Subject: Mobile robots for our teaching laboratories, tender request

Hello,

We buy equipment for the public technical colleges in our region. We need a ready-built indoor robot on wheels that students program over WiFi. They should start with navigation, vision and sound on the first day instead of building a chassis. We will order 200 a year through an open tender, with a ceiling of 2,500 euros each.

The robot works on dry, level, hard floors. It must carry 15 kg of students' equipment on its top and reach 0.75 m/s. Each driven wheel must give 3.9 N m at stall. Desks stand close together, so the robot must turn on the spot inside a circle of 450 mm. Students carry it between rooms, so we ask for 3.5 kg without the load.

We already own 7.2 V, 3,800 mAh NiMH packs, 135 x 47 x 25 mm and 380 g, with separate chargers. Please use them. A class lasts three hours on one charge, at an average draw of 9 W.

The robot joins our 2.4 GHz 802.11g network, and it needs a 9-pin RS-232 port for the bench computers. It sends colour pictures, and the camera must look 70 degrees to each side and 25 degrees up and down from level. Sound must go both ways. The robot must notice obstacles ahead, at both sides and behind, and people in front of it. Anyone nearby must be able to stop it by hand. That must take the power off everything that moves, and nothing may start again by itself.

As a public buyer we keep equipment for many years. Our technicians must be able to change any circuit board, sensor or drive with ordinary hand tools, without sending the robot back.

Please tell us where your design falls short of any of this.

Regards,
Purchasing, Regional Colleges Office

The designer's answer:

## What the floor and the load ask

I take 4 kg for the robot and 15 kg for the load. With the load on the centre line, a driven wheel then carries at most 19 x 9.81 / 2 = 93 N. Accelerating at 1 m/s², with 3% rolling resistance, takes (19 + 5.6) x 0.0825 / 2 = 1.0 N m at each wheel. The stall figure of 3.9 N m sizes the shafts and the supply.

The turning circle puts the axle in the middle of the body, so that nose and tail sweep the same radius.

## The main choices

| Question | Chosen | Rejected, and why |
|---|---|---|
| Running gear | two driven wheels, one tail castor | Four driven wheels: two more 315 g gearmotors against a 103 g castor, about 0.5 kg more. Castors fore and aft: at a door sill or a cable they take weight off the driven wheels |
| Structure | cut and folded sheet | Moulded shell: a 40,000 euro set of moulds adds 200 euros to each of the first year's robots |
| Motor supply | 12 V motors on a 13 V step-up converter | 7.2 V motors straight on the pack: near 6 V at the end of a charge they lose a sixth of their speed |
| Wheel support | its own two ball bearings | Wheel on the gearbox shaft: 93 N, overhung, on a small gearbox's bush |

## Keeping the tail down

The castor stands under the tail, and the battery lies over it. Nothing supports the nose, so braking is limited to 1 m/s². The load belongs behind the display, with its centre at least 46 mm behind the axle. It then stays down while its centre is below 46 x 9.81 / 1 = 451 mm from the floor, or 236 mm above the top deck.

If the load sits in the middle of that area, 86 mm back, and the castor points forward, the castor takes about 120 N. It is rated at 25 kg.

That is too far back for a tall load. After backing, the castor meets the floor only 111 mm behind the axle. Braking while backing, or driving off forward after it, at 1 m/s² shifts a load's centre 451 mm up by 46 mm to the rear, and the robot's own, 24 mm back, by 12 mm. A load 86 mm back brings the two together to (15 x 132 + 4 x 36) / 19 = 112 mm, and the driven wheels lift. With the load 80 mm back it is 107 mm, so its centre belongs no further back than that.

Turning needs a limit too. On the spot at full speed, 0.75 / 0.145 = 5.2 rad/s, a load 80 mm back is thrown outward at 5.2² x 0.08 = 2.2 m/s². That shifts a centre 451 mm up by about 100 mm to the rear, past the castor, and the driven wheels lift. The highest safe turning speed has still to be worked out, and students' programs must not be able to override either limit.

## Three levels of sheet

The tray at 65 mm holds battery, converter and power board. The main deck at 132 mm holds the electronics. The top deck at 215 mm takes the load. Two side plates join all three and carry the wheels.

The top deck is 2 mm thick and spans 176 mm between the side plates' tabs, which run from 40 mm in front of the axle to 131 mm behind it. With 150 N on the centre line 86 mm back, 2 x (131 - 86) = 90 mm of the tabs lies evenly about the load. A strip as wide as that sees 150 x 176 / 4 / (90 x 2² / 6) = 110 MPa. The sheet yields at about 160 MPa, which a load more than 100 mm back would pass. Tabs that ended 66 mm behind the axle would leave only 40 mm about a load 46 mm back, which gives 110 x 90 / 40 = 248 MPa, and nothing under one 86 mm back.

Behind each post the tab hangs on an arm of the side plate, 31 mm deep at its root. With half the load at its very end, the arm sees 75 x 61 / (2 x 31² / 6) = 14 MPa.

## From gearmotor to tyre

At 0.75 m/s a 165 mm wheel turns at 87 rpm. The 37 mm gearmotor gives 90 rpm at 12 V, or 97 at 13 V. A 125 mm wheel would reach only 0.64 m/s. The motors lie across the chassis in line with the wheels, with 6 mm between their encoders.

A 10 mm stub axle runs in two 6900 bearings, 15.5 mm apart by their middles. The tyre's middle is 22.5 mm outside the outer one:

- outer bearing: 93 x 38 / 15.5 = 228 N, far below its static rating of about 1,270 N
- axle at that bearing: 93 x 22.5 / 98 mm³ = 21 MPa

An Oldham coupling with a peak rating of 7 N m joins gearbox and axle. It takes up the error of a folded motor mount, so the mount needs no machining.

| Axis | Needed | Available |
|---|---|---|
| Wheel | 1.0 N m driving, 3.9 stall | 1.3 rated, 3.9 stall |
| Tilt | 0.15 kg x 9.81 x 0.1 m = 0.15 N m at most | 0.27 rated |
| Pan | 0.05 kg x 9.81 x 0.05 m = 0.025 N m at most | 0.2 rated |

## A head that tilts, with a camera that pans inside it

The hood tilts on the neck, and a servo under it pans the camera. A tilt servo on the pivot would leave only 0.5 mm for its fixing: it measures 42.5 mm from its base to its horn, and the neck is 43 mm wide inside. So it stands on the main deck and works the hood through a push rod. The hood's right ear is the lever. A pin in the left ear stops the travel at 32 degrees each way, and the controller uses 30.

## Power, stopping and senses

The pack feeds a 15 A fuse, the main switch and the converter. A stalled robot draws 21 A from the pack, so the driver board cuts the motors off after a stall of 2.5 s. The red button opens a relay that feeds both motor bridges and the servos' regulator. A latch keeps them off until someone presses the green start button on the left rear panel.

Six sonars and seven infrared rangers look ahead, sideways and back. Two pyroelectric sensors on the top deck's front tabs look for people. The speaker sits in the neck and the microphone beside the camera.

Leads pass the main deck through windows and grommets. The head's leads cross the tilt axis in a free loop.

## Materials and processes at 200 a year

| Pieces | Material | Process |
|---|---|---|
| Main deck | 5052-H32, 2 mm | laser cut, powder coated |
| Top deck, side plates, tray, motor mounts | 5052-H32, 2 mm | laser cut, folded, powder coated |
| Skirt, neck, hood, camera bracket and cover, rear panels, sonar brackets, servo stand, battery strap | 5052-H32, 1.5 mm | the same |
| Bearing housings, spacers, wheel hubs | 6061-T6 | turned; hubs from hexagon bar |
| Axles, pivot bushes | 303 stainless | turned; flats milled on the axles |
| Push rod | 304 wire | cut and threaded |
| 17 circuit boards | FR4 | etched and drilled, reflow soldered; plugs soldered by hand |

Folding asks for one inside radius, equal to the thickness, and for relief where a tab meets an unfolded edge. Threads in the sheet are pressed-in nuts, standoffs and studs, because 1.5 mm holds only three turns of M3.

Gearmotors, servos, wheels, castor, bearings, couplings, camera, display, radio, converter and sensors are bought.

## Building and opening it

1. Boards go on the main deck, and the skirt with its sensors goes under it.
2. The tray is wired on the bench with its rear panels, then set under the deck. The screws of the rear corner sonar brackets hold the panels.
3. Each side plate arrives complete with bearings, axle and gearmotor. It slides onto a tongue of the tray and is screwed on, at the rear through a hole in its upper tab.
4. Head, tilt servo, top deck, wheels and antenna follow.

For service, four screws free the top deck and open the electronics. One nut frees a wheel.

## Against the brief

- **15 kg load:** missed, because a misplaced load, a fast turn or a push on the stop button can tip the robot. By calculation the top deck holds and, in straight driving, tail and driven wheels stay down, with the load's centre on the centre line, 46 to 80 mm behind the axle and at most 236 mm above the deck. This is to be tested. The instructions give the load's place. Low skids must catch a tipping robot, under the nose and both rear corners, and their height has still to be worked out. At a rear panel a skid would stand 63 mm outside the line from the wheel to the trailing castor. With 8 mm under it for a cable, the robot leans 7 degrees before the skid touches. That carries a centre 451 mm up outward by 57 mm, only 6 mm short of the skid. Whether skids can clear a cable and still catch a tall load is to be tested.
- **0.75 m/s:** not shown yet. Laden, 97 x (1 - 0.23 / 4.2) = 92 rpm, about 0.79 m/s. That is only 5% in hand, on an assumed rolling resistance and the motor's nominal speed, so a laden run is to be tested. If it falls short, the converter must be set above 13 V.
- **3.9 N m at each wheel:** met at the motor, which stalls at 40 kg cm, or 3.9 N m, and at the coupling. The wheel hub's grip on the axle is to be tested at stall.
- **450 mm turning circle:** met at 396 mm. The worst point is the hood's nose at full downward tilt, which passes the deck's edge by 8 mm.
- **3.5 kg:** missed. I estimate 4.0 kg, to be weighed. Thinner sheet would weaken the decks, so the buyer is asked: is 4.0 kg acceptable, plus what the skids add?
- **Existing packs:** met for voltage and nominal size. The strap leaves 0.6 mm on each side, so the fit of used packs is to be tested. Each pack needs an XT60 plug, and each charger a 5.5 x 2.1 mm plug; every robot comes with one of each.
- **9 W and three hours:** to be tested. 27.4 Wh / 9 W is 3.04 h, which leaves nothing for an aged pack. The logic alone can take 1.3 A x 5 V = 6.5 W before conversion losses. A pack that has lost 2% misses the three hours, so the buyer is asked: may packs be changed during a class? Each change means undoing two screws under the tray.
- **Camera angles:** met, with 80 degrees to each side and 30 up and down.
- **WiFi, colour pictures, RS-232, two-way sound:** provided. Radio range is to be tested.
- **Obstacles and people:** sensors face every side asked for. The two for people look up at 62 degrees from level, so their reach ahead is to be tested, as are the gaps between all the beams. If they miss people there, their tabs must be folded further down.
- **Stop by hand:** met for power and for the restart. Students write the controller's programs, so the start button, not the controller, sets the latch. With the wheels left to coast, the robot would roll on for about 1 m if only the 3% rolling resistance slowed it. So a second relay drops out with the first, and moves one lead of each motor from its bridge to a 100 ohm resistor. These parts sit on the driver board, which the model draws with its plugs only. At 13 V and 97 rpm a motor gives 1.28 V for each rad/s, and so 1.28 N m for each ampere; its own resistance is 12 / 3.5 = 3.4 ohm. From full speed the resistors slow an empty robot by 2 x 1.28 x 13 / (100 + 3.4) / 0.0825 / 4 = 1.0 m/s², and rolling resistance adds 0.3. Its tail lifts at 2 m/s². From 0.75 m/s it stops in about 0.35 m. A laden one, nearly five times as heavy, is slowed far less and still rolls on for about 0.7 m. The drag of the gearboxes comes on top. If it passes 0.7 x 4 x 0.0825 / 2 = 0.12 N m at each wheel, it lifts an empty robot's tail, and the resistors must be larger. A push of about 8 N on the button can lift the tail of an empty robot. Both the braking and the push need testing. The laden robot's 0.7 m stays open until the buyer says whether it is short enough. If not, the resistors must be smaller, and the nose skid must catch the empty robot.
- **Repair with hand tools:** met. Spare motors, servos and rangers come with their plugs fitted. Boards and drives are screwed and plugged. Six rangers have soldered leads and are changed together with them. The microphone is glued on and is changed with the camera bracket.
- **200 a year at 2,500 euros:** not costed; parts and labour must be priced before the robot is offered. Sheet parts without moulds, and bought wheels, motors and servos, serve this aim.

## Next

1. Work out the limit on turning speed and the skids' height, and draw the skids. The model that follows lacks them and isn't released without them.
2. Weigh the changed robot and test it for load, tipping and stopping.
3. Put the three questions, on mass, pack changes and stopping distance, to the buyer; the release waits for the answers.

design.py (build123d, millimetres) builds the pieces and their assembly, and ends with product, the parts list, where each made piece names the folder of its shop programs. Its other words: bodies: what moves as one, the first standing still; joins: how the copies of a body hold; joints: a tree, each at 0 in the pose drawn; stops: copies that meet at the end of a range; loops: pins that close a linkage; rolls: how it runs on the floor; cables: drawn only; order: each copy with the way it comes from, and how far; show: about six seconds of the product at work; along: threaded on before the wire is fixed; carries: the load of its use; yearly: how many are made in a year; spec: the ratings, loads, sizes and flows of such a product; drives: what moves each axis; tools: tool points with their payload. Part 1 of 3:

FILE: design.py
"""WiFi mobile robot: two driven wheels, a tail castor and a tilt-and-pan camera head on a folded aluminium chassis.

The axle lies along x over the origin, the nose points to -y, and the robot's own left is +x.
"""
from collections import defaultdict
from functools import cache
from math import cos, hypot, pi, radians, sin, sqrt, tan

from build123d import *


# ---------------------------------------------------------------- sizes
THICK, THIN = 2, 1.5  # 5052 sheet; every bend has an inside radius of one thickness
CLEAR = {2: 2.4, 3: 3.4, 4: 4.5}  # screw clearance holes
CLINCH_HOLE = 4.2  # M3 self-clinching nuts and standoffs
LEAD_IN = 0.4  # chamfer on turned bores, pilots and shaft ends
COAT = 0.15  # room for the powder on two faces that meet
PCB = 1.6
PITCH = 2.54  # Molex KK 254 plugs

# Main deck
BODY_R, DECK_Z, DECK_HALF = 190, 132, 103.5
ARCH_FRONT, ARCH_REAR = -81, 91  # the wheel arches
TAIL_APEX, TAIL_R = 236, 111
WINDOW_FRONT, WINDOW_FRONT_SIZE = (77, -42), (14, 28)
CABLE_HOLE_AT, CABLE_HOLE_D = (75, 48), 22
DECK_SCREW_X, DECK_SCREW_Y = 94.5, (-63, 79)
BUTTON_AT, ANTENNA_AT = (68, -115.5), (-37.5, 167)
COAX_HOLE_AT, COAX_HOLE_D = (-52, 142), 6.5

# Top deck
TOP_Z, TOP_HALF, TOP_FRONT, TOP_SHOULDER = 215, 175, -45, 46
TOP_REAR, TOP_REAR_HALF, TOP_NOTCH = 157, 88, (71, -49)
TOP_SCREW_X, TOP_SCREW_Y = 95, (-19.5, 105)
PYRO_ROOT, PYRO_HEADING, PYRO_WIDTH, PYRO_DROOP, PYRO_TAB = (104, -56), 28, 48, 28, 12
PYRO_SCREW_Y, PYRO_LENS_Y = 6.5, 2
DISPLAY_AT, DISPLAY_SIZE, DISPLAY_HOLES, DISPLAY_LIFT = (0, -12), (75, 53), (69, 48), 8

# Side plates
SIDE_X, SIDE_TAB = 104, 14  # inner face; flat length of the inward tabs
SIDE_FRONT, SIDE_REAR, SIDE_BOTTOM = -83, 89, 44
POST_FRONT, POST_REAR_LOW, REAR_TAB_FRONT = -40, 42, 58
ARM_ROOT, ARM_REAR, ARM_TIP = (70, 178), 131, 12  # behind the post an arm carries the upper tab on, under the load; ARM_TIP: its depth at the end
SLOT_Y, SLOT_LENGTH, SLOT_Z = 6.5, 58, (168.5, 181.5)
SIDE_RANGER_AT = (10, 198)

# Skirt: eleven flat facets with their corners on one circle
SKIRT_R, SKIRT_BOTTOM = 171.5, 54
SKIRT_CORNERS = (-58.5, -53.2, -36.4, -28, -17, -8.4, 8.4, 17, 28, 36.4, 53.2, 58.5)
SONAR_FACETS, RANGER_FACETS = (1, 5, 9), (2, 4, 6, 8)
SKIRT_SONAR_Z, SKIRT_RANGER_Z, SKIRT_TAB_HOLE = 100.5, 102.5, 7

# Sensors
SENSOR_BOARD = (48, 30)
SONAR_HOLES, SONAR_CANS, SONAR_PLUG, SONAR_LIFT = (42, 24), [(-10.7, 6.5), (10.7, 6.5)], (0, -8), 3
RANGER_HOLES, RANGER_PLUG_Y = 37, 9.5  # Sharp GP2Y0A21
RANGER_TAB_Z = (2.1, 3.3)  # the tab of its circuit board, which carries the socket
LEAD_SLOT, LEAD_SLOT_Y = (8.5, 5.2), 7.9  # behind that tab; passes the three-way KK housing at the far end of the lead
LENS_PEGS = [(-10, 0), (10, 0)]
CORNER_STATION, TAIL_STATION = (107, 113), (0, 168)  # the middles of the rear sonar brackets' screws
BRACKET_SCREWS, BRACKET_BACK, BRACKET_SONAR_Z = 34, 10, 21

# Rear panels and tray
PANEL_OUT, PANEL_FROM, PANEL_TO, PANEL_LOW_SCREW = 10, -42, 27, 20.5
PANEL_FITTING_Z, PANEL_FITTINGS = 86, {"jack": -25, "fuse": -6, "switch": 14}
FITTING_DEPTH = {"jack": 11.5, "fuse": 41, "switch": 25}  # to the ends of their tabs
TRAY_Z, TRAY_FRONT, TRAY_REAR, TRAY_TAIL_HALF, TRAY_CHAMFER_Y = 65, 31, 162, 66, 128
TRAY_SCREW_Y, TRAY_SCREW_Z, TRAY_CHEEK, TAIL_RANGER_Z = (49, 65), 78, 30, 55
TRAY_TONGUE, TONGUE_PLAY = 8, 0.4  # a tongue at each front corner enters a slot in the side plate
BATTERY_SIZE, BATTERY_Y, STRAP_SCREW_X = (135, 47, 25), 128, 79  # six sub-C cells over the castor; the pack leaves by the open tail
BATTERY_PLAY, PAD, PAD_X = 0.6, 4, 52  # room on each side; 6 mm foam, squeezed by a third
STRAP_PIN_Y, STRAP_NOTCH_ANGLE = -8, 30  # a notch in each foot runs onto a pin in the tray, which brings the screw holes into line
CASTOR_Y, CASTOR_HOLES, CASTOR_D, CASTOR_TRAIL = 129, (42, 26), 50, 18

# Wheels
WHEEL_D, TRACK, TYRE_WIDTH = 165, 290, 32
AXLE_Z = WHEEL_D / 2
RIM_R, RIM_FACE, RIM_BACK, RIM_LIP, RIM_SEAT = 61, 14.5, -14, 12.5, (59, 58.5)
RIM_WEB, HUB_FACE, RECESS_R = (3, 5.5), 17, 14
OPENINGS, OPENING_R, OPENING_SIZE, OPENING_SKEW, OPENING_WALL = 5, 35.5, (14.5, 12), 20, 2
DISH, DISH_WALL = [(17, HUB_FACE), (35, 12), (52, 1.5)], 2.8  # three points of the spokes' crowned face
DIMPLES = 18

# Drive
GEARBOX_X, GEARBOX_OFFSET, GEARBOX_PCD = 72, 7, 31  # face of a 37 mm spur gearmotor with a 6 mm D shaft
GEARBOX_LENGTH, MOTOR_LENGTH, ENCODER_LENGTH, SHAFT_D, SHAFT_FLAT = 24, 34, 11, 6, 2  # 5 across the flat
COUPLING_D, COUPLING_HUB, COUPLING_DISC, COUPLING_TENON, COUPLING_PLAY = 20, 7, 8, (6, 3.4), 0.1  # Oldham, with D bores
MOUNT_WIDTH, MOUNT_HALF, MOUNT_SCREWS = 58, 20, (44, 62)
BEARING_BORE, BEARING_D, BEARING_W = 10, 22, 6  # 6900
BEARING_SEAT = BEARING_D - 0.01  # K7; each bearing is pressed home on its shoulder
HOUSING_LENGTH, HOUSING_D, HOUSING_BORE, HOUSING_PILOT = 21.5, 28, 19.5, 26
HOUSING_FLANGE_D, HOUSING_FLANGE, HOUSING_PCD = 45, 6, 36
SPACER_D, SPACER_BORE, SPACER_EDGE, SPACER_LENGTH = 13, 10.2, 0.2, HOUSING_LENGTH - 2 * BEARING_W
SPACER_FLANGE_D, SPACER_NOSE = HOUSING_BORE - 0.5, 1  # the flange keeps it on the axis until the axle is in; the noses touch only the inner rings
HUB_AF, HUB_NOSE, HUB_NOSE_LENGTH, HUB_END_D, HUB_SET_Z = 19, 13, 2, 18, 12
HUB_SHOULDER, HUB_LENGTH = (TRACK / 2 + z - SIDE_X - HOUSING_LENGTH for z in RIM_WEB)
HUB_SPIGOT, HUB_GRIP = 14, 0.05  # the spigot passes the rim's web, so that the nut tightens on metal; spigot and hexagon are tight in the rim
AXLE_COLLAR, STUB_D, STUB_FLAT, STUB_PLAY = 2, 8, 3.5, 0.02  # the stub takes the coupling
AXLE_SEAT_D, AXLE_SEAT_END, AXLE_FLAT, AXLE_FLAT_LENGTH = BEARING_BORE - 0.03, 43, 4.2, 10  # the hub slips on
AXLE_THREAD, AXLE_END, AXLE_RELIEF_D, AXLE_RELIEF = 8, 61, 6.4, 2.5  # two full threads stand beyond the nut

# Neck and head
NECK_FOOT_Y, NECK_LEAN, NECK_HALF, NECK_LENGTH = -120.5, 18, 23, 83
NECK_SCREW_X, NECK_SCREW_Y = 31.5, (-111.5, -93.5)
SPEAKER_UP, SPEAKER_D, SPEAKER_SCREWS = 28, 25, [(-17, 6.5), (17, -6.5)]
PIVOT_Y, PIVOT_Z, EAR_X = -77, 197, 24.5  # EAR_X: the ears' inner faces
HOOD_Y, HOOD_Z, HOOD_RISE = -77.5, 258, 11
HOOD_HALF, HOOD_WIDE, HOOD_NOSE, HOOD_BACK, HOOD_WEB = 17, (43, 63.5), (20, 92), 28, 19
PAN_S, PAN_RANGE = 38.7, 80  # the pan axis, forward of the hood's rear edge
CAMERA_BACK, CAMERA_HALF, CAMERA_TOP, LENS_Z = 20.5, 26, 39, 24.5  # from the middle of the pan horn's upper face
COVER_HALF, COVER_FRONT, COVER_SCREW_X, COVER_SCREW_Z = 17, 49.5, 22.5, (12, 34)
CAMERA_SCREW_Y, CAMERA_DEPTH, CAMERA_THREAD = 36.5, 21.5, 8
MICROPHONE_AT = (20, 24)
BUSH_D, BUSH_PLAY, BUSH_BORE, BUSH_LENGTH, BUSH_HEAD_D, BUSH_HEAD = 6, 0.08, 3.1, 3.5, 10, 1
EAR_BUSH_D, EAR_BUSH_FLANGE = 8, (12, 1)  # plain bearings in the ears, their flanges inward
TILT_STOPS = [HOOD_RISE - 32, HOOD_RISE + 32]  # positive looks down; the controller uses 30 degrees each way from level
STOP_PIN_R, STOP_PIN_ANGLE = 13, 80  # a pin in the left ear runs in a notch of the left cheek

# Standard servo, 40 x 20 with lug holes at 48 x 10 and a 25-tooth spline
SERVO_MIDDLE, SERVO_SIZE, SERVO_LUG_Z, SERVO_LUG_HOLES, SERVO_CASE_SCREWS = -10, (40.5, 20, 34), 26.5, (48, 10), (34.6, 14.6)
SERVO_CASE_THREAD = (23, 31)  # the case screws pass up into the cap
SPLINE_D, SPLINE_TOP, HORN_FACE = 5.9, 40.5, 42.5
HORN_SCREWS = [(-9, 8), (9, 8), (0, -12)]

# Tilt linkage
LEVER_PIN = (-97, 164)
TILT_SERVO_AT, CRANK, CRANK_LEAN = (80, 167), 24, 32
LINK_LENGTH, LINK_THREAD, BALL_WIDTH, ROD_D, ROD_THREAD = 30, 9, 6, 3, 14
LINK_WASHER = 0.8
LINK_FACE_X = -(EAR_X + THIN + 1.5)  # the lever's clinch nut, and the servo arm
ROD_X = LINK_FACE_X - BALL_WIDTH / 2
CRANK_PIN = (TILT_SERVO_AT[0] - CRANK * sin(radians(CRANK_LEAN)), TILT_SERVO_AT[1] + CRANK * cos(radians(CRANK_LEAN)))
ROD_SPAN = hypot(CRANK_PIN[0] - LEVER_PIN[0], CRANK_PIN[1] - LEVER_PIN[1])
ROD_LENGTH = round(ROD_SPAN - 2 * (LINK_LENGTH - LINK_THREAD))
STAND_X = LINK_FACE_X + HORN_FACE - SERVO_LUG_Z
STAND_SCREW_X, STAND_SCREW_Y = STAND_X - 8.5, (65, 115)


def grid(size, at=(0, 0)):
    """The four corners of a rectangle."""
    return [(at[0] + i * size[0] / 2, at[1] + j * size[1] / 2) for j in (1, -1) for i in (-1, 1)]


def pair(x, y):
    return [(-x, y), (x, y)]


def circle(d, angles, at=(0, 0)):
    return [(at[0] + d / 2 * cos(radians(a)), at[1] + d / 2 * sin(radians(a))) for a in angles]


GEARBOX_HOLES = circle(GEARBOX_PCD, (30, 150, 210, 330), (GEARBOX_OFFSET, 0))
HOUSING_HOLES = circle(HOUSING_PCD, (0, 120, 240))
STOP_PIN = circle(2 * STOP_PIN_R, [STOP_PIN_ANGLE], (PIVOT_Y, PIVOT_Z))[0]

# Circuit boards: size, fixing holes and their screw, and the plugs as reference: (kind, x, y, turn)
BOARDS = {
    "Controller board": dict(size=(112, 102), screw=3, holes=[(-51, -22), (0, -14), (51, -22), (-51, 34), (0, 34), (51, 34)], plugs={
        "J1": ("Supply plug", -50, 12, 90), "J2": ("Plug 10", 27, 46, 0), "J3": ("Plug 4", 51, 10, 90), "J4": ("Ribbon plug", 0, -27, 0),
        "J5": ("Angled plug", -43, -44, 0), "J6": ("Angled plug", -8.5, -44, 0), "J7": ("Angled plug", 43, -44, 0),
        "J8": ("Plug 4", -48, 46, 0), "J9": ("Plug 4", 6, 46, 0), "J10": ("Plug 4", 48, 46, 0),
        "J11": ("Plug 3", -50, -36, 0), "J12": ("Plug 3", -40.5, -36, 0), "J13": ("Plug 3", 40.5, -36, 0), "J14": ("Plug 3", 50, -36, 0),
        "J15": ("Plug 3", -51, -8, 90), "J16": ("Plug 3", 51, -8, 90), "J17": ("Plug 3", -42, 24, 90),
        "J18": ("Plug 3", -10.5, -36, 0), "J19": ("Plug 3", 19.5, -36, 0), "J20": ("Plug 4", -21, -36, 0), "J21": ("Plug 4", 30, -36, 0),
        "J22": ("Servo plug", 10, -36, 0), "J23": ("Servo plug", -12, 46, 0),
        "J24": ("Angled plug", -31.5, -44, 0), "J25": ("Angled plug", -20, -44, 0), "J26": ("Angled plug", 31.5, -44, 0), "J27": ("Plug 2", -51, 24, 90)}),
    "Driver board": dict(size=(68, 56), screw=3, holes=grid((60, 48)), plugs={
        "J1": ("Inlet plug", 27.5, -8, -90), "J2": ("Power plug", 13, 22, 0), "J3": ("Power plug", -10, 22, 0), "J4": ("Plug 10", -25, 0, 90),
        "J5": ("Supply plug", 27.5, 7, 90), "SW1": ("Plug 2", -10, -23, 0), "SW2": ("Plug 2", -19, -23, 0)}),
    "Power board": dict(size=(56, 40), screw=3, holes=grid((48, 32)), plugs={
        "J1": ("Battery socket", 0, 9, 0), "J2": ("Switch plug", 0, -10, 0), "J3": ("Converter plug", -14, -2, -90), "J4": ("Power plug", 22, 0, 90), "J5": ("Plug 2", -24, -2, 90)}),
    "Multimedia board": dict(size=(38, 56), screw=3, holes=grid((30, 48)), plugs={
        "J1": ("Plug 4", -15, 8, 90), "J2": ("Plug 4", 0, -24, 0), "J3": ("Plug 4", -15, -8, 90), "J4": ("Plug 4", 0, 24, 0), "J5": ("Plug 4", 15, 10, 90)}),
    "Audio board": dict(size=(32, 52), screw=3, holes=grid((24, 44)), plugs={"J1": ("Plug 4", 0, 22, 0), "J2": ("Plug 2", -3.5, -22, 0), "J3": ("Plug 2", 3.5, -22, 0)}),
    "Serial board": dict(size=(50, 30), screw=3, holes=grid((42, 22)), plugs={"J1": ("Plug 4", -10, -11, 0), "J2": ("D-sub plug", 0, 5.9, 180)}),
    "Remote board": dict(size=(30, 30), screw=2, holes=grid((24, 24)), plugs={"J1": ("Plug 4", 0, 10, 0)}),
    "Temperature board": dict(size=(24, 30), screw=2, holes=[(-9, 12), (-9, -12), (9, -12)], plugs={"J1": ("Plug 3", 0.5, 7, 0)}),
    "Tilt board": dict(size=SENSOR_BOARD, screw=2, holes=grid(SONAR_HOLES), plugs={"J1": ("Plug 4", -15, 0, 90)}),
    "Sonar board": dict(size=SENSOR_BOARD, screw=2, holes=grid(SONAR_HOLES), plugs={"J1": ("Plug 4", *SONAR_PLUG, 0)}, under=True),
    "Pyro board": dict(size=SENSOR_BOARD, screw=2, holes=grid(SONAR_HOLES), pegs=[(x, y + PYRO_LENS_Y) for x, y in LENS_PEGS], plugs={"J1": ("Plug 3", 0, -11, 0)}, under=True),
}
RADIO_SIZE, RADIO_HOLES, CONVERTER_SIZE, CONVERTER_HOLES = (44, 44), (36, 36), (62, 42), (54, 34)
CONVERTER_AT, POWER_BOARD_AT, CONVERTER_TERMINAL_X, TRAY_STANDOFF = (48, 62), (-50, 55), 26, 8
# What stands on the main deck: its middle, and its height over the deck
DECK_BOARDS = {"Controller board": (0, 5, 10), "Driver board": (45, 90, 6), "Multimedia board": (81, 6, 6), "Audio board": (-80, 6, 6), "Serial board": (48, 138, 6),
               "Radio board": (-56, 104, 6), "Remote board": (-82.5, -88.5, 4), "Temperature board": (-53.5, -88.5, 4), "Tilt board": (63, -74, 4)}
PLUG_HEIGHT, PLUG_DEPTH, PEG_HOLE = 16, 5.8, 2
POWER_PITCH, DSUB_SCREWS = 3.96, 25  # JST VH; D-sub 9
SERVO_PITCH, SERVO_PLUG = 2, (7.9, 4.5, 8)  # JST PH, three ways, mated
XT60_POLES, XT30_POLES = 7.2, 5
LARGE_PINS = {  # holes and their places
    "Power plug": (1.7, pair(POWER_PITCH / 2, 0)), "Supply plug": (1.7, [(0, 0), *pair(POWER_PITCH, 0)]), "D-sub plug": (3.2, pair(DSUB_SCREWS / 2, 0)),
    "Battery socket": (2.7, pair(XT60_POLES / 2, -3)), "Switch plug": (4.5, pair(XT60_POLES / 2, 0)),
    **dict.fromkeys(("Converter plug", "Inlet plug"), (1.8, pair(XT30_POLES / 2, 0)))}


def fixings(board):
    """Screw size and hole centres, on the deck, of a board that stands on it."""
    x, y, _ = DECK_BOARDS[board]
    spec = BOARDS.get(board, dict(screw=3, holes=grid(RADIO_HOLES)))
    return spec["screw"], [(x + u, y + v) for u, v in spec["holes"]]


def station(at, heading):
    """A level frame whose y points outward at a heading from +y toward +x."""
    return Pos(*at) * Rot(0, 0, -heading)


def in_plan(place, points):
    return [tuple((place * Pos(*p)).position)[:2] for p in points]


STATIONS = [station((-CORNER_STATION[0], CORNER_STATION[1]), -45), station(TAIL_STATION, 0), station(CORNER_STATION, 45)]
PANEL_LOW_SCREWS = in_plan(STATIONS[0], [(PANEL_LOW_SCREW, 0)]) + in_plan(STATIONS[2], [(-PANEL_LOW_SCREW, 0)])


def facet(k):
    """The outer face of a skirt facet (x across, y up from the floor, z outward) and its width."""
    middle, half = radians(SKIRT_CORNERS[k + 1] + SKIRT_CORNERS[k]) / 2, radians(SKIRT_CORNERS[k + 1] - SKIRT_CORNERS[k]) / 2
    out = Vector(sin(middle), -cos(middle), 0)
    return Plane(out * SKIRT_R * cos(half), (cos(middle), sin(middle), 0), out), 2 * SKIRT_R * sin(half)


SKIRT_SCREWS = [tuple(facet(k)[0].from_local_coords((0, 0, -2 * THIN - SKIRT_TAB_HOLE)))[:2] for k in SONAR_FACETS]
SIDEWAYS = Plane((0, 0, 0), (0, 1, 0), (1, 0, 0))  # sketches in y and z
NECK_FACE = Plane((0, NECK_FOOT_Y, DECK_Z), (1, 0, 0), (0, -cos(radians(NECK_LEAN)), sin(radians(NECK_LEAN))))
HOOD_TOP = Plane((0, HOOD_Y, HOOD_Z), (-1, 0, 0), (0, sin(radians(HOOD_RISE)), cos(radians(HOOD_RISE))))  # y runs forward


# ---------------------------------------------------------------- features
def wall(plane, t, corners, mode=Mode.ADD):
    """A flat wall from the plane to t above it. A corner is (x, y) or (x, y, radius)."""
    with BuildSketch(plane) as outline:
        Polygon(*[c[:2] for c in corners], align=None)
        for x, y, radius in (c for c in corners if len(c) > 2):
            fillet(outline.vertices().sort_by_distance((x, y, 0))[0], radius)
    extrude(outline.sketch, amount=t, dir=plane.z_dir, mode=mode)


def mirrored(half):
    """A whole outline from its corners at x > 0."""
    return [*half, *[(-c[0], *c[1:]) for c in reversed(half) if c[0]]]


def fold(plane, t, at, heading, width, angle):
    """A bend that leaves a wall at a point, toward a heading in its plane; a positive angle turns up. Gives the plane of the next wall: origin at the middle of its root, y outward."""
    out = plane.x_dir * cos(radians(heading)) + plane.y_dir * sin(radians(heading))
    root = Plane(plane.from_local_coords(at), out.cross(plane.z_dir), plane.z_dir)
    hinge = Axis(root.from_local_coords((0, 0, 2 * t if angle > 0 else -t)), root.x_dir * (1 if angle > 0 else -1))
    section = Face(Wire.make_polygon([root.from_local_coords((x * width / 2, 0, z)) for x, z in ((-1, 0), (1, 0), (1, t), (-1, t))]))
    revolve(section, hinge, abs(angle))
    turn = Axis((0, 0, 0), hinge.direction)
    return Plane(hinge.position + (root.origin - hinge.position).rotate(turn, abs(angle)), root.x_dir, root.z_dir.rotate(turn, abs(angle)))


def flange(plane, t, at, heading, width, angle, length, radius=2):
    """A bend and a plain tab beyond it; gives the tab's plane."""
    tab = fold(plane, t, at, heading, width, angle)
    wall(tab, t, [(-width / 2, 0), (width / 2, 0), (width / 2, length, radius), (-width / 2, length, radius)])
    return tab


def holes(plane, depth, points, d):
    with BuildSketch(plane) as pattern:
        with Locations(*points):
            Circle(d / 2)
    extrude(pattern.sketch, amount=depth, dir=plane.z_dir, mode=Mode.SUBTRACT)


def windows(plane, depth, points, size, radius=1.5):
    with BuildSketch(plane) as pattern:
        with Locations(*points):
            RectangleRounded(*size, radius)
    extrude(pattern.sketch, amount=depth, dir=plane.z_dir, mode=Mode.SUBTRACT)


def turned(profile, mode=Mode.ADD):
    """A body of revolution about z from (radius, z) corners."""
    with BuildSketch(Plane.XZ) as section:
        Polygon(*profile, align=None)
    revolve(section.sketch, Axis.Z, mode=mode)


def block(size, z, at=(0, 0), radius=0, mode=Mode.ADD):
    """A block of a plan size, between two heights."""
    with BuildSketch(Plane.XY.offset(z[0])) as plan:
        with Locations(at):
            RectangleRounded(*size, radius) if radius else Rectangle(*size)
    extrude(plan.sketch, amount=z[1] - z[0], mode=mode)


def boss(d, z, points=((0, 0),), mode=Mode.ADD):
    """Round bosses between two heights."""
    with BuildSketch(Plane.XY.offset(z[0])) as plan:
        with Locations(*points):
            Circle(d / 2)
    extrude(plan.sketch, amount=z[1] - z[0], mode=mode)


def bore(d, z, points=((0, 0),)):
    boss(d, z, points, Mode.SUBTRACT)


def hexagon(af, z, mode=Mode.ADD):
    with BuildSketch(Plane.XY.offset(z[0])) as plan:
        RegularPolygon(af / 2, 6, major_radius=False)
    extrude(plan.sketch, amount=z[1] - z[0], mode=mode)


def sonar_seat(plane, y):
    """Two screw holes and the plug's window for a sonar board centred at that height."""
    holes(plane, THIN, grid(SONAR_HOLES, (0, y))[:2], CLEAR[2])
    windows(plane, THIN, [(SONAR_PLUG[0], y + SONAR_PLUG[1])], (16, 10))


# ---------------------------------------------------------------- chassis
@cache
def make_main_deck():
    with BuildPart() as deck:
        with BuildSketch() as plan:
            Circle(BODY_R)
            split(bisect_by=Plane.XZ.offset(-ARCH_FRONT))
            fillet(plan.vertices().group_by(Axis.Y)[-1], 18)
            Polygon(*mirrored([(DECK_HALF, ARCH_FRONT), (DECK_HALF, ARCH_REAR), (TAIL_APEX - ARCH_REAR, ARCH_REAR), (0, TAIL_APEX)]), align=None)
            fillet(plan.vertices().sort_by(Axis.Y)[-1], TAIL_R)
            fillet([plan.vertices().sort_by_distance((*p, 0))[0] for p in pair(TAIL_APEX - ARCH_REAR, ARCH_REAR)], 5)
            fillet([v for v in plan.vertices() if abs(abs(v.X) - DECK_HALF) < 0.01], 2)
        extrude(amount=THICK)
        windows(Plane.XY, THICK, pair(*WINDOW_FRONT), WINDOW_FRONT_SIZE, 1)
        holes(Plane.XY, THICK, pair(*CABLE_HOLE_AT), CABLE_HOLE_D)
        holes(Plane.XY, THICK, [COAX_HOLE_AT], COAX_HOLE_D)
        holes(Plane.XY, THICK, [p for y in DECK_SCREW_Y for p in pair(DECK_SCREW_X, y)] + SKIRT_SCREWS, CLEAR[3])
        holes(Plane.XY, THICK, [p for place in STATIONS for p in in_plan(place, pair(BRACKET_SCREWS / 2, 0))], CLEAR[3])
        holes(Plane.XY, THICK, [(STAND_SCREW_X, y) for y in STAND_SCREW_Y], CLINCH_HOLE)
        holes(Plane.XY, THICK, [p for y in NECK_SCREW_Y for p in pair(NECK_SCREW_X, y)], CLEAR[2])
        for screw, points in map(fixings, DECK_BOARDS):
            holes(Plane.XY, THICK, points, CLINCH_HOLE if screw == 3 else CLEAR[2])
        holes(Plane.XY, THICK, [BUTTON_AT], 12.3)
        holes(Plane.XY, THICK, [ANTENNA_AT], 6.5)  # RP-SMA bulkhead
    return deck.part


def pyro_root(side):
    """Where a pyroelectric sensor's tab leaves the top deck, and its heading."""
    return (side * PYRO_ROOT[0], PYRO_ROOT[1]), side * PYRO_HEADING - 90


def pyro_tab(side):
    """The upper face of that tab, in the top deck's own frame; y runs outward."""
    at, heading = pyro_root(side)
    return Pos(*at, -THICK) * Rot(0, 0, heading - 90) * Rot(-PYRO_DROOP, 0, 0) * Pos(0, 0, 2 * THICK)


@cache
def make_top_deck():
    outer, inner = circle(PYRO_WIDTH, (PYRO_HEADING, PYRO_HEADING + 180), PYRO_ROOT)
    with BuildPart() as deck:
        wall(Plane.XY, THICK, mirrored([TOP_NOTCH, inner, outer, (TOP_HALF, TOP_FRONT, 24), (TOP_HALF, TOP_SHOULDER, 20), (TOP_REAR_HALF, TOP_REAR, 20)]))
        for side in (-1, 1):
            tab = flange(Plane.XY, THICK, *pyro_root(side), PYRO_WIDTH, -PYRO_DROOP, PYRO_TAB, 1)
            holes(tab, THICK, pair(SONAR_HOLES[0] / 2, PYRO_SCREW_Y), CLEAR[2])
        holes(Plane.XY, THICK, [p for y in TOP_SCREW_Y for p in pair(TOP_SCREW_X, y)], CLEAR[3])
        holes(Plane.XY, THICK, grid(DISPLAY_HOLES, DISPLAY_AT), CLEAR[2])
    return deck.part


@cache
def make_left_side_plate():
    """Its origin lies on the floor under the axle, in its inner face."""
    low, high, relief = DECK_Z - 3 * THICK, TOP_Z - 3 * THICK, 3
    tabs = [(SIDE_FRONT, POST_FRONT - relief), (REAR_TAB_FRONT, SIDE_REAR)]
    with BuildPart() as plate:
        wall(SIDEWAYS, THICK, [
            (-36, SIDE_BOTTOM, 6), (52, SIDE_BOTTOM, 6), (73, 68, 6), (73, 101, 4), (SIDE_REAR, 108, 3), (SIDE_REAR, low), (tabs[1][0], low),
            (tabs[1][0], low - 3, 1.2), (POST_REAR_LOW, low - 3, 1.2), (POST_REAR_LOW, DECK_Z), (*ARM_ROOT, 8), (ARM_REAR, high - ARM_TIP, 4), (ARM_REAR, high), (POST_FRONT, high),
            (POST_FRONT, low - 3, 1.2), (tabs[0][1], low - 3, 1.2), (tabs[0][1], low), (SIDE_FRONT, low), (SIDE_FRONT, 112, 3), (-72, 103, 6)])
        for start, end in tabs:
            flange(SIDEWAYS, THICK, ((start + end) / 2, low), 90, end - start, -90, SIDE_TAB)
        flange(SIDEWAYS, THICK, ((POST_FRONT + ARM_REAR) / 2, high), 90, ARM_REAR - POST_FRONT, -90, SIDE_TAB)
        under_deck, under_top = Plane.XY.offset(DECK_Z - 2 * THICK), Plane.XY.offset(TOP_Z - 2 * THICK)
        holes(under_deck, THICK, [(DECK_SCREW_X - SIDE_X, y) for y in DECK_SCREW_Y], CLINCH_HOLE)
        holes(under_top, THICK, [(TOP_SCREW_X - SIDE_X, y) for y in TOP_SCREW_Y], CLINCH_HOLE)
        x, y = in_plan(STATIONS[2], [(-BRACKET_SCREWS / 2, 0)])[0]
        holes(under_top, THICK, [(DECK_SCREW_X - SIDE_X, DECK_SCREW_Y[1]), (x - SIDE_X, y)], 8)  # pass a screwdriver to the main deck's screws
        x, y = fixings("Remote board")[1][0]
        windows(under_deck, THICK, [(-x - SIDE_X - 4, y)], (14, 6), 2.5)  # passes a board's nut
        windows(SIDEWAYS, THICK, [(SLOT_Y, z) for z in SLOT_Z], (SLOT_LENGTH, 4), 1)
        axle = SIDEWAYS.shift_origin((0, 0, AXLE_Z))
        holes(axle, THICK, [(0, 0)], HOUSING_PILOT + 0.2)
        holes(axle, THICK, HOUSING_HOLES, CLEAR[3])
        holes(axle, THICK, grid(MOUNT_SCREWS), CLEAR[3])
        holes(SIDEWAYS, THICK, [(y, TRAY_SCREW_Z) for y in TRAY_SCREW_Y], CLEAR[3])
        windows(SIDEWAYS, THICK, [(TRAY_FRONT + TRAY_TONGUE / 2, TRAY_Z + THICK / 2)], (TRAY_TONGUE + 2 * TONGUE_PLAY, THICK + TONGUE_PLAY), 0.4)
        holes(SIDEWAYS, THICK, circle(RANGER_HOLES, (0, 180), SIDE_RANGER_AT), CLEAR[3])
        windows(SIDEWAYS, THICK, [(SIDE_RANGER_AT[0], SIDE_RANGER_AT[1] - LEAD_SLOT_Y)], LEAD_SLOT, 0.8)
    return plate.part


@cache
def make_right_side_plate():
    with BuildPart() as plate:
        add(make_left_side_plate())
        mirror(about=Plane.YZ, mode=Mode.REPLACE)
    return plate.part


@cache
def make_skirt():
    top, last = DECK_Z - THICK - 2 * THIN, len(SKIRT_CORNERS) - 2
    turns = [0, *[(SKIRT_CORNERS[k + 2] - SKIRT_CORNERS[k]) / 2 for k in range(last)], 0]
    with BuildPart() as skirt:
        for k in range(last + 1):
            outside, width = facet(k)
            inside = outside.offset(-THIN)
            left, right = (side * (width / 2 - 2 * THIN * tan(radians(turn / 2))) for side, turn in ((-1, turns[k]), (1, turns[k + 1])))
            wall(inside, THIN, [(left, SKIRT_BOTTOM, 4)[:3 if k == 0 else 2], (right, SKIRT_BOTTOM, 4)[:3 if k == last else 2], (right, top), (left, top)])
            if k < last:
                fold(inside, THIN, (right, (SKIRT_BOTTOM + top) / 2), 0, top - SKIRT_BOTTOM, -turns[k + 1])
            if k in SONAR_FACETS:
                sonar_seat(inside, SKIRT_SONAR_Z)
                tab = flange(inside, THIN, (0, top), 90, 24, -90, 2 * SKIRT_TAB_HOLE, 3)
                holes(tab, THIN, [(0, SKIRT_TAB_HOLE)], CLINCH_HOLE)
            if k in RANGER_FACETS:
                holes(inside, THIN, circle(RANGER_HOLES, (90, 270), (0, SKIRT_RANGER_Z)), CLEAR[3])
                windows(inside, THIN, [(-LEAD_SLOT_Y, SKIRT_RANGER_Z)], LEAD_SLOT[::-1], 0.8)
    return skirt.part


PANEL_INSIDE = Plane((0, PANEL_OUT - THIN, 0), (-1, 0, 0), (0, 1, 0))  # x runs toward the tail on the left panel


@cache
def make_left_rear_panel():
    top, bottom = DECK_Z - THICK - 2 * THIN, TRAY_Z + THIN
    with BuildPart() as panel:
        wall(PANEL_INSIDE, THIN, [(PANEL_FROM, bottom), (PANEL_TO, bottom), (PANEL_TO, top), (PANEL_FROM, top)])
        upper = flange(PANEL_INSIDE, THIN, (0, top), 90, BRACKET_SCREWS + 14, -90, 13)
        holes(upper, THIN, pair(BRACKET_SCREWS / 2, PANEL_OUT - 2 * THIN), CLINCH_HOLE)
        flange(PANEL_INSIDE, THIN, ((PANEL_FROM + PANEL_TO) / 2, bottom), -90, PANEL_TO - PANEL_FROM, -90, 13)
        holes(Plane.XY.offset(TRAY_Z - THIN), THIN, [(-PANEL_LOW_SCREW, 0)], CLEAR[3])
        holes(PANEL_INSIDE, THIN, [(PANEL_FITTINGS["fuse"], PANEL_FITTING_Z)], 12.3)  # takes the start button; on the right panel, the fuse holder
    return panel.part


@cache
def make_right_rear_panel():
    with BuildPart() as panel:
        add(make_left_rear_panel())
        holes(PANEL_INSIDE, THIN, [(PANEL_FITTINGS["switch"], PANEL_FITTING_Z)], 12.3)
        holes(PANEL_INSIDE, THIN, [(PANEL_FITTINGS["jack"], PANEL_FITTING_Z)], 8.3)
        mirror(about=Plane.YZ, mode=Mode.REPLACE)
    return panel.part


TRAY_STANDOFFS = grid(CONVERTER_HOLES, CONVERTER_AT) + in_plan(Pos(*POWER_BOARD_AT), BOARDS["Power board"]["holes"]) + pair(STRAP_SCREW_X, BATTERY_Y + STRAP_PIN_Y)


@cache
def make_tray():
    half, tip, root = SIDE_X - COAT - 2 * THICK, SIDE_X + THICK, TRAY_FRONT + TRAY_TONGUE
    with BuildPart() as tray:
        wall(Plane.XY, THICK, mirrored([(tip, TRAY_FRONT, 1.5), (tip, root, 1.5), (half, root, 1), (half, TRAY_CHAMFER_Y, 3), (TRAY_TAIL_HALF, TRAY_REAR)]))
        for side in (-1, 1):
            cheek = flange(Plane.XY, THICK, (side * half, sum(TRAY_SCREW_Y) / 2), 90 - 90 * side, TRAY_CHEEK, 90, 16)
            holes(cheek, THICK, pair((TRAY_SCREW_Y[1] - TRAY_SCREW_Y[0]) / 2, TRAY_SCREW_Z - TRAY_Z - 2 * THICK), CLINCH_HOLE)
        lip = flange(Plane.XY, THICK, (0, TRAY_REAR), 90, 2 * TRAY_TAIL_HALF, -90, 14)
        holes(lip, THICK, pair(RANGER_HOLES / 2, TRAY_Z - THICK - TAIL_RANGER_Z), CLEAR[3])
        holes(Plane.XY, THICK, grid(CASTOR_HOLES, (0, CASTOR_Y)), 4)  # M4 self-clinching studs
        holes(Plane.XY, THICK, pair(STRAP_SCREW_X, BATTERY_Y), CLEAR[3])
        holes(Plane.XY, THICK, PANEL_LOW_SCREWS + TRAY_STANDOFFS, CLINCH_HOLE)
    return tray.part


@cache
def make_battery_strap():
    width, half, side_half, height = 24, BATTERY_SIZE[0] / 2 + BATTERY_PLAY - THIN, BATTERY_SIZE[1] / 2 + BATTERY_PLAY - THIN, BATTERY_SIZE[2] + PAD
    crown = Plane.XY.offset(height)
    with BuildPart() as strap:
        wall(crown, THIN, mirrored([(20, -side_half), (20, -width / 2, 3), (half, -width / 2), (half, width / 2), (20, width / 2, 3), (20, side_half)]))
        for side in (-1, 1):
            flange(crown, THIN, (0, side * side_half), 90 * side, 40, -90, 17)
            leg, length = fold(crown, THIN, (side * half, 0), 90 - 90 * side, width, -90), height - 3 * THIN
            wall(leg, THIN, mirrored([(width / 2, 0), (width / 2, length)]))
            flange(leg, THIN, (0, length), 90, width, 90, 16, 3)
        holes(Plane.XY, THIN, pair(STRAP_SCREW_X, 0), CLINCH_HOLE)
        root = CLINCH_HOLE / 2 + 0.1
        tip = STRAP_PIN_Y + root / sin(radians(STRAP_NOTCH_ANGLE))
        mouth = (tip + width / 2) * tan(radians(STRAP_NOTCH_ANGLE))
        for x in (-STRAP_SCREW_X, STRAP_SCREW_X):
            wall(Plane.XY, THIN, [(x - mouth, -width / 2), (x + mouth, -width / 2), (x, tip, root)], Mode.SUBTRACT)
    return strap.part


@cache
def make_sonar_bracket():
    half, root = SENSOR_BOARD[0] / 2 + 1, -BRACKET_BACK + THIN
    with BuildPart() as bracket:
        wall(Plane.XY, THIN, mirrored([(half, root), (half, 5.5, 3)]))
        holes(Plane.XY, THIN, pair(BRACKET_SCREWS / 2, 0), CLEAR[3])
        upright = flange(Plane.XY, THIN, (0, root), -90, 2 * half, 90, BRACKET_SONAR_Z + 13)
        sonar_seat(upright, BRACKET_SONAR_Z - 2 * THIN)
    return bracket.part


@cache
def make_servo_stand():
    """Its origin lies on the deck, under the middle of the servo's lugs."""
    height, width = TILT_SERVO_AT[1] - DECK_Z, 62
    middle = TILT_SERVO_AT[0] - SERVO_MIDDLE
    with BuildPart() as stand:
        wall(SIDEWAYS, THIN, mirrored([(width / 2, 2 * THIN), (width / 2, height + 15, 3)]))
        windows(SIDEWAYS, THIN, [(0, height)], (SERVO_SIZE[0] + 0.7, SERVO_SIZE[1] + 0.7), 0.8)
        holes(SIDEWAYS, THIN, grid(SERVO_LUG_HOLES, (0, height)), CLEAR[3])
        flange(SIDEWAYS, THIN, (0, 2 * THIN), -90, width, -90, 13)
        holes(Plane.XY, THIN, [(STAND_SCREW_X - STAND_X, y - middle) for y in STAND_SCREW_Y], CLEAR[3])
    return stand.part


# ---------------------------------------------------------------- drive
@cache
def make_motor_mount():
    """A hat section; the gearbox lies against z = 0, and the feet against the side plate."""
    depth = SIDE_X - GEARBOX_X
    with BuildPart() as mount:
        block((MOUNT_WIDTH, 2 * (MOUNT_HALF - THICK)), (0, THICK))
        for side in (-1, 1):
            leg, length = fold(Plane.XY, THICK, (0, side * (MOUNT_HALF - THICK)), 90 * side, MOUNT_WIDTH, 90), depth - 4 * THICK
            wall(leg, THICK, mirrored([(MOUNT_WIDTH / 2, 0), (MOUNT_WIDTH / 2, length)]))
            flange(leg, THICK, (0, length), 90, MOUNT_WIDTH, -90, 13)
        holes(Plane.XY, THICK, [(0, 0)], 12.2)
        holes(Plane.XY, THICK, GEARBOX_HOLES, CLEAR[3])
        holes(Plane.XY.offset(depth - THICK), THICK, grid(MOUNT_SCREWS), CLINCH_HOLE)
    return mount.part


@cache
def make_bearing_housing():
    seat, lead, shoulder, end = BEARING_SEAT / 2, LEAD_IN, HOUSING_BORE / 2, HOUSING_LENGTH
    pilot, flange_r, nose, face = HOUSING_PILOT / 2, HOUSING_FLANGE_D / 2, HOUSING_D / 2, THICK + HOUSING_FLANGE
    with BuildPart() as housing:
        turned([(seat + lead, 0), (pilot - lead, 0), (pilot, lead), (pilot, THICK), (flange_r - lead, THICK), (flange_r, THICK + lead), (flange_r, face - lead), (flange_r - lead, face),
                (nose, face), (nose, end - lead), (nose - lead, end), (seat + lead, end), (seat, end - lead), (seat, end - BEARING_W), (shoulder, end - BEARING_W),
                (shoulder, BEARING_W), (seat, BEARING_W), (seat, lead)])
        bore(3, (THICK, face), HOUSING_HOLES)
    return housing.part


@cache
def make_axle():
    """z = 0 is the shoulder that the inner bearing stands on."""
    stub, collar, journal, seat, lead = (STUB_D - STUB_PLAY) / 2, HUB_NOSE / 2, BEARING_BORE / 2, AXLE_SEAT_D / 2, LEAD_IN
    thread, relief, start = AXLE_THREAD / 2, AXLE_RELIEF_D / 2, -AXLE_COLLAR - COUPLING_HUB
    with BuildPart() as axle:
        turned([(0, start), (stub - lead, start), (stub, start + lead), (stub, -AXLE_COLLAR), (collar, -AXLE_COLLAR), (collar, 0), (journal, 0),
                (journal, HOUSING_LENGTH), (seat, HOUSING_LENGTH + 0.5), (seat, AXLE_SEAT_END - lead), (seat - lead, AXLE_SEAT_END), (relief, AXLE_SEAT_END),
                (relief, AXLE_SEAT_END + AXLE_RELIEF), (thread, AXLE_SEAT_END + AXLE_RELIEF), (thread, AXLE_END - thread + relief), (relief, AXLE_END),
                (1.15, AXLE_END), (0, AXLE_END - 2)])
        block((2, STUB_D), (start, -AXLE_COLLAR), (STUB_FLAT + 1, 0), mode=Mode.SUBTRACT)
        set_z = HOUSING_LENGTH + HUB_SET_Z
        block((2, BEARING_BORE), (set_z - AXLE_FLAT_LENGTH / 2, set_z + AXLE_FLAT_LENGTH / 2), (AXLE_FLAT + 1, 0), mode=Mode.SUBTRACT)
    return axle.part


@cache
def make_bearing_spacer():
    with BuildPart() as spacer:
        boss(SPACER_D, (0, SPACER_LENGTH))
        boss(SPACER_FLANGE_D, (SPACER_NOSE, SPACER_LENGTH - SPACER_NOSE))
        bore(SPACER_BORE, (0, SPACER_LENGTH))
        rims = spacer.edges().filter_by(GeomType.CIRCLE).group_by(SortBy.RADIUS)
        chamfer(rims[0] + rims[-1], SPACER_EDGE)
    return spacer.part


@cache
def make_wheel_hub():
    corner, seat, end, spigot = HUB_AF / sqrt(3) + 0.1, BEARING_BORE / 2, HUB_END_D / 2, HUB_SPIGOT / 2
    with BuildPart() as hub:
        hexagon(HUB_AF, (0, HUB_LENGTH))
        turned([(seat + LEAD_IN, 0), (HUB_NOSE / 2, 0), (HUB_NOSE / 2, HUB_NOSE_LENGTH), (corner, HUB_NOSE_LENGTH), (corner, HUB_SHOULDER - corner + end), (end, HUB_SHOULDER),
                (spigot, HUB_SHOULDER), (spigot, HUB_LENGTH - LEAD_IN), (spigot - LEAD_IN, HUB_LENGTH), (seat, HUB_LENGTH), (seat, LEAD_IN)], Mode.INTERSECT)
        holes(Plane((0, 0, 0), (-1, 0, 0), (0, 1, 0)), HUB_AF, [(0, HUB_SET_Z)], 4)
    return hub.part


def opening(grow, bottom=RIM_BACK, top=HUB_FACE + 1):
    """The room of one wheel opening, grown all round, with 1.5 degrees of draft."""
    with BuildPart() as room:
        for z in (bottom, top):
            with BuildSketch(Plane.XY.offset(z)):
                with Locations((OPENING_R, 0)):
                    Ellipse(*[half + grow + (z - DISH[1][1]) * tan(radians(1.5)) for half in OPENING_SIZE], rotation=-OPENING_SKEW)
        loft()
    return room.part


def dish_band(above, below):
    """The ring between two copies of the dished face."""
    with BuildPart() as band:
        with BuildSketch(Plane.XZ):
            with BuildLine():
                upper = ThreePointArc(*[(r, z + above) for r, z in DISH])
                lower = ThreePointArc(*[(r, z + below) for r, z in DISH])
                Line(upper @ 0, lower @ 0)
                Line(upper @ 1, lower @ 1)
            make_face()
        revolve(axis=Axis.Z)
    return band.part


def swirl():
    """The shallow scoop that sweeps from an opening out to the rim."""
    polar = lambda r, a: circle(2 * r, [a])[0]
    with BuildPart() as scoop:
        with BuildSketch():
            with BuildLine():
                ThreePointArc(polar(31, -8), polar(40, -36), polar(50.5, -54))
                ThreePointArc(polar(50.5, -54), polar(50.5, -30), polar(47, -6))
                Line(polar(47, -6), polar(31, -8))
            make_face()
        extrude(amount=HUB_FACE + 2)
        add(dish_band(2, -1), mode=Mode.INTERSECT)
    return scoop.part


@cache
def make_rim():
    """z runs outward from the middle of the tyre."""
    under = [(r, z - DISH_WALL) for r, z in DISH]
    with BuildPart() as tubes:
        with PolarLocations(0, OPENINGS):
            add(opening(OPENING_WALL))
        add(dish_band(-1.4, -40), mode=Mode.INTERSECT)
    recess, barrel, cup, socket = (RECESS_R - 0.3, RIM_WEB[1]), (RIM_SEAT[1] - 2.3, under[2][1] - 0.8), (RECESS_R + 2.3, under[0][1]), (14.4, RIM_WEB[0])
    hole, mouth = (HUB_SPIGOT - HUB_GRIP) / 2, RIM_BACK + 2
    with BuildPart() as rim:
        with BuildSketch(Plane.XZ) as section:
            with BuildLine():
                Polyline((hole, RIM_WEB[0]), (hole, RIM_WEB[1]), recess, (RECESS_R, HUB_FACE - 0.6), (RECESS_R + 0.6, HUB_FACE), DISH[0])
                ThreePointArc(*DISH)
                ThreePointArc(DISH[2], (54.4, 1.6), (55.9, 3.8))
                Polyline((55.9, 3.8), (57.3, RIM_FACE - 1), (58.3, RIM_FACE), (RIM_R - 0.6, RIM_FACE), (RIM_R - 0.1, RIM_FACE - 0.5), (RIM_R, RIM_LIP), (RIM_SEAT[0], RIM_LIP), (RIM_SEAT[1], RIM_BACK),
                         (RIM_SEAT[1] - 2, RIM_BACK), barrel, under[2])
                ThreePointArc(*under[::-1])
                Polyline(under[0], cup, (RECESS_R + 2, RIM_WEB[0]), socket, (14, mouth), (hole, mouth), (hole, RIM_WEB[0]))
            make_face()
            fillet([section.vertices().sort_by_distance((*corner, 0))[0] for corner in (recess, barrel, cup, socket)], 0.6)
        revolve(axis=Axis.Z)
        add(tubes.part)
        with PolarLocations(0, OPENINGS):
            add(swirl(), mode=Mode.SUBTRACT)
            add(opening(0, RIM_BACK - 1), mode=Mode.SUBTRACT)
        hexagon(HUB_AF - HUB_GRIP, (mouth, RIM_WEB[0]), Mode.SUBTRACT)  # socket for the hub
    return rim.part


def dimple(length, width):
    with BuildPart() as egg:
        with BuildSketch():
            Ellipse(width / 2, length / 2)
            split(bisect_by=Plane.YZ)
        revolve(axis=Axis.Y)
    return egg.part

@cache
def make_tyre():
    crown, half = WHEEL_D / 2, TYRE_WIDTH / 2
    with BuildPart() as tyre:
        with BuildSketch(Plane.XZ):
            with BuildLine():
                Polyline((RIM_R + 0.3, RIM_FACE), (RIM_R + 0.1, RIM_LIP), (RIM_SEAT[0], RIM_LIP), (RIM_SEAT[1], RIM_BACK), (RIM_R + 0.3, -RIM_FACE))
                for side in (-1, 1):
                    ThreePointArc((RIM_R + 0.3, side * RIM_FACE), (67, side * half), (73, side * (half - 1)))
                    ThreePointArc((73, side * (half - 1)), (79.3, side * 10.3), (crown - 0.8, side * 3))
                    Line((crown - 0.8, side * 3), (crown - 0.15, side * 2.4))
                ThreePointArc((crown - 0.15, 2.4), (crown, 0), (crown - 0.15, -2.4))
            make_face()
        revolve(axis=Axis.Z)
        for r, z, length, width, start in ((82.2, 10.4, 17, 8, 0), (76.6, 16, 14, 7, 180 / DIMPLES)):  # two staggered rows on each shoulder
            with Locations((0, 0, z), (0, 0, -z)):
                with PolarLocations(r, DIMPLES, start):
                    add(dimple(length, width), mode=Mode.SUBTRACT)
    return tyre.part


# ---------------------------------------------------------------- neck and head
def side_view(point):
    return point.Y, point.Z


def stop_notch():
    """The left cheek's top, from back to front: two shoulders that the stop pin meets at the ends of the tilt."""
    rear, front = (station((PIVOT_Y, PIVOT_Z), -STOP_PIN_ANGLE - stop) for stop in TILT_STOPS)
    pin, floor, top = CLINCH_HOLE / 2, STOP_PIN_R - 4, STOP_PIN_R + 3
    corners = in_plan(rear, [(top, -pin - 3), (top, -pin), (floor, -pin)]) + in_plan(front, [(floor, pin), (top, pin)])
    return [(*corner, 1) for corner in corners]


@cache
def make_neck():
    """Drawn about the main deck's middle, with its feet at deck height."""
    inside, flat, sole = NECK_FACE.offset(-THIN), NECK_HALF - 2 * THIN, DECK_Z + 2 * THIN
    start, foot = 4.2, (-115, -89)
    with BuildPart() as neck:
        wall(inside, THIN, mirrored([(flat, 1), (flat, NECK_LENGTH)]))
        holes(inside, THIN, [(0, SPEAKER_UP)], SPEAKER_D)
        holes(inside, THIN, [(x, SPEAKER_UP + y) for x, y in SPEAKER_SCREWS], CLEAR[2])
        for side in (-1, 1):
            root = fold(inside, THIN, (side * flat, (start + NECK_LENGTH) / 2), 90 - 90 * side, NECK_LENGTH - start, -90)
            low, high = sorted((side_view(root.from_local_coords((k * (NECK_LENGTH - start) / 2, 0))) for k in (-1, 1)), key=lambda p: p[1])
            cheek = SIDEWAYS.offset(side * (NECK_HALF - THIN / 2) - THIN / 2)
            wall(cheek, THIN, [low, (foot[0], sole), (foot[1], sole), (-87, 148, 10), (-67, 191, 10), *(stop_notch() if side > 0 else [(-69, 208, 8)]), high])
            holes(cheek, THIN, [(PIVOT_Y, PIVOT_Z)], CLINCH_HOLE)
            flange(cheek, THIN, (sum(foot) / 2, sole), -90, foot[1] - foot[0], 90 * side, 12.5, 1.5)
        holes(Plane.XY.offset(DECK_Z), THIN, [p for y in NECK_SCREW_Y for p in pair(NECK_SCREW_X, y)], CLEAR[2])
    return neck.part


@cache
def make_hood():
    """Hood, back wall, web and ears in one blank; the right ear runs on as the tilt lever. Drawn as posed."""
    under, flat = HOOD_TOP.offset(-THIN), EAR_X - THIN
    with BuildPart() as hood:
        wall(under, THIN, mirrored([(HOOD_HALF, 2 * THIN), (*HOOD_WIDE, 2), (*HOOD_NOSE, 2)]))
        holes(under, THIN, grid(SERVO_CASE_SCREWS[::-1], (0, PAN_S + SERVO_MIDDLE)), CLEAR[2])
        back = fold(under, THIN, (0, 2 * THIN), -90, 2 * HOOD_HALF, -90)
        wall(back, THIN, mirrored([(HOOD_HALF, 0), (HOOD_HALF, HOOD_BACK)]))
        web = fold(back, THIN, (0, HOOD_BACK), 90, 2 * HOOD_HALF, -45)
        wall(web, THIN, mirrored([(HOOD_HALF, 0), (flat, 1), (flat, HOOD_WEB)]))
        for heading in (0, 180):
            root = fold(web, THIN, (flat * cos(radians(heading)), (1 + HOOD_WEB) / 2), heading, HOOD_WEB - 1, 90)
            front, rear = sorted(side_view(root.from_local_coords((k * (HOOD_WEB - 1) / 2, 0))) for k in (-1, 1))
            side = 1 if root.origin.X > 0 else -1
            y, z = LEVER_PIN
            lower = [(-71, 186, 6), (-86, 188, 5)] if side > 0 else [(-70, 190, 10), (y + 1, z - 9, 5), (y - 9, z - 1, 5), (-87, 188, 8)]
            ear = SIDEWAYS.offset(side * (EAR_X + THIN / 2) - THIN / 2)
            wall(ear, THIN, [front, rear, (-78, 216, 3), (-64, 211, 2), *lower])
            holes(ear, THIN, [(PIVOT_Y, PIVOT_Z)], EAR_BUSH_D)
            holes(ear, THIN, [STOP_PIN if side > 0 else LEVER_PIN], CLINCH_HOLE)
    return hood.part


CAMERA_FRONT = Plane((0, CAMERA_BACK + THIN, 0), (-1, 0, 0), (0, 1, 0))  # the upright's face; x runs to the robot's left


@cache
def make_camera_bracket():
    """Its origin is the middle of the pan horn's upper face; y runs forward, x to the robot's right."""
    root = CAMERA_BACK - THIN
    with BuildPart() as bracket:
        wall(Plane.XY, THIN, mirrored([(10, -15.5, 8), (17, 0, 10), (17, root)]))
        holes(Plane.XY, THIN, [(0, 0)], 9.4)
        holes(Plane.XY, THIN, HORN_SCREWS, CLEAR[2])
        fold(Plane.XY, THIN, (0, root), 90, 34, 90)
        upright = CAMERA_FRONT.offset(-THIN)
        wall(upright, THIN, mirrored([(17, 2 * THIN), (CAMERA_HALF, 7, 2), (CAMERA_HALF, CAMERA_TOP, 2)]))
        holes(upright, THIN, [(-COVER_SCREW_X, z) for z in COVER_SCREW_Z], CLEAR[2])
    return bracket.part


@cache
def make_camera_cover():
    """A Z of flange, right side and face, in the camera bracket's frame; the left side is open."""
    low, top = 8, 41
    start, end = CAMERA_BACK + 3 * THIN, COVER_FRONT - 2 * THIN
    side = SIDEWAYS.offset(COVER_HALF - THIN)
    with BuildPart() as cover:
        wall(side, THIN, [(start, 3), (end, low), (end, top), (start, top)])
        holes(side, THIN, [(CAMERA_SCREW_Y, LENS_Z)], CLEAR[3])
        flange(side, THIN, (start, (7 + CAMERA_TOP) / 2), 180, CAMERA_TOP - 7, 90, CAMERA_HALF - COVER_HALF - THIN)
        holes(CAMERA_FRONT, THIN, [(-COVER_SCREW_X, z) for z in COVER_SCREW_Z], CLEAR[2])
        flange(side, THIN, (end, (low + top) / 2), 0, top - low, -90, 2 * COVER_HALF - 2 * THIN, 4)
        holes(Plane((0, COVER_FRONT - THIN, 0), (-1, 0, 0), (0, 1, 0)), THIN, [(0, LENS_Z)], 8)
    return cover.part


@cache
def make_pivot_bush():
    sleeve = (BUSH_D - BUSH_PLAY) / 2
    with BuildPart() as bush:
        turned([(BUSH_BORE / 2, 0), (sleeve - 0.3, 0), (sleeve, 0.3), (sleeve, BUSH_LENGTH), (BUSH_HEAD_D / 2, BUSH_LENGTH),
                (BUSH_HEAD_D / 2, BUSH_LENGTH + BUSH_HEAD), (BUSH_BORE / 2, BUSH_LENGTH + BUSH_HEAD)])
    return bush.part


@cache
def make_push_rod():
    with BuildPart() as rod:
        boss(ROD_D, (0, ROD_LENGTH))
        chamfer(rod.edges().filter_by(GeomType.CIRCLE), 0.3)
    return rod.part


# ---------------------------------------------------------------- circuit boards
@cache
def bare_board(name):
    spec = BOARDS[name]
    with BuildPart() as board:
        block(spec["size"], (0, PCB))
        bore(spec["screw"] + 0.2, (0, PCB), spec["holes"])
        if "pegs" in spec:
            bore(PEG_HOLE, (0, PCB), spec["pegs"])
        for kind, x, y, turn in spec["plugs"].values():
            if kind in LARGE_PINS:
                bore(LARGE_PINS[kind][0], (0, PCB), in_plan(station((x, y), -turn), LARGE_PINS[kind][1]))
    return board.part


def make_controller_board():
    return bare_board("Controller board")


def make_driver_board():
    return bare_board("Driver board")


def make_power_board():
    return bare_board("Power board")


def make_multimedia_board():
    return bare_board("Multimedia board")


def make_audio_board():
    return bare_board("Audio board")


def make_serial_board():
    return bare_board("Serial board")


def make_remote_board():
    return bare_board("Remote board")


def make_temperature_board():
    return bare_board("Temperature board")


def make_tilt_board():
    return bare_board("Tilt board")


def make_sonar_board():
    return bare_board("Sonar board")


def make_pyro_board():
    return bare_board("Pyro board")


# ---------------------------------------------------------------- bought parts
@cache
def make_screw(d, length):
    """ISO 7045 pan head with a cross recess."""
    head, high = {2: (4, 1.6), 3: (5.6, 2.4)}[d]
    with BuildPart() as screw:
        with BuildSketch(Plane.XZ):
            with BuildLine():
                Polyline((0.3 * head, high), (0, high), (0, -length), (0.38 * d, -length), (d / 2, 0.12 * d - length), (d / 2, 0), (head / 2, 0), (head / 2, 0.45 * high))
                TangentArc((head / 2, 0.45 * high), (0.3 * head, high), tangent=(0, 1))
            make_face()
        revolve(axis=Axis.Z)
        for size in ((0.5 * head, 0.12 * head), (0.12 * head, 0.5 * head)):
            block(size, (0.5 * high, high + 1), mode=Mode.SUBTRACT)
    return screw.part


@cache
def make_set_screw(d, length):
    with BuildPart() as screw:
        turned([(0, 0), (d / 2, 0), (d / 2, 0.12 * d - length), (0.38 * d, -length), (0, -length)])
        hexagon(d / 2, (-0.4 * d, 0), Mode.SUBTRACT)
    return screw.part
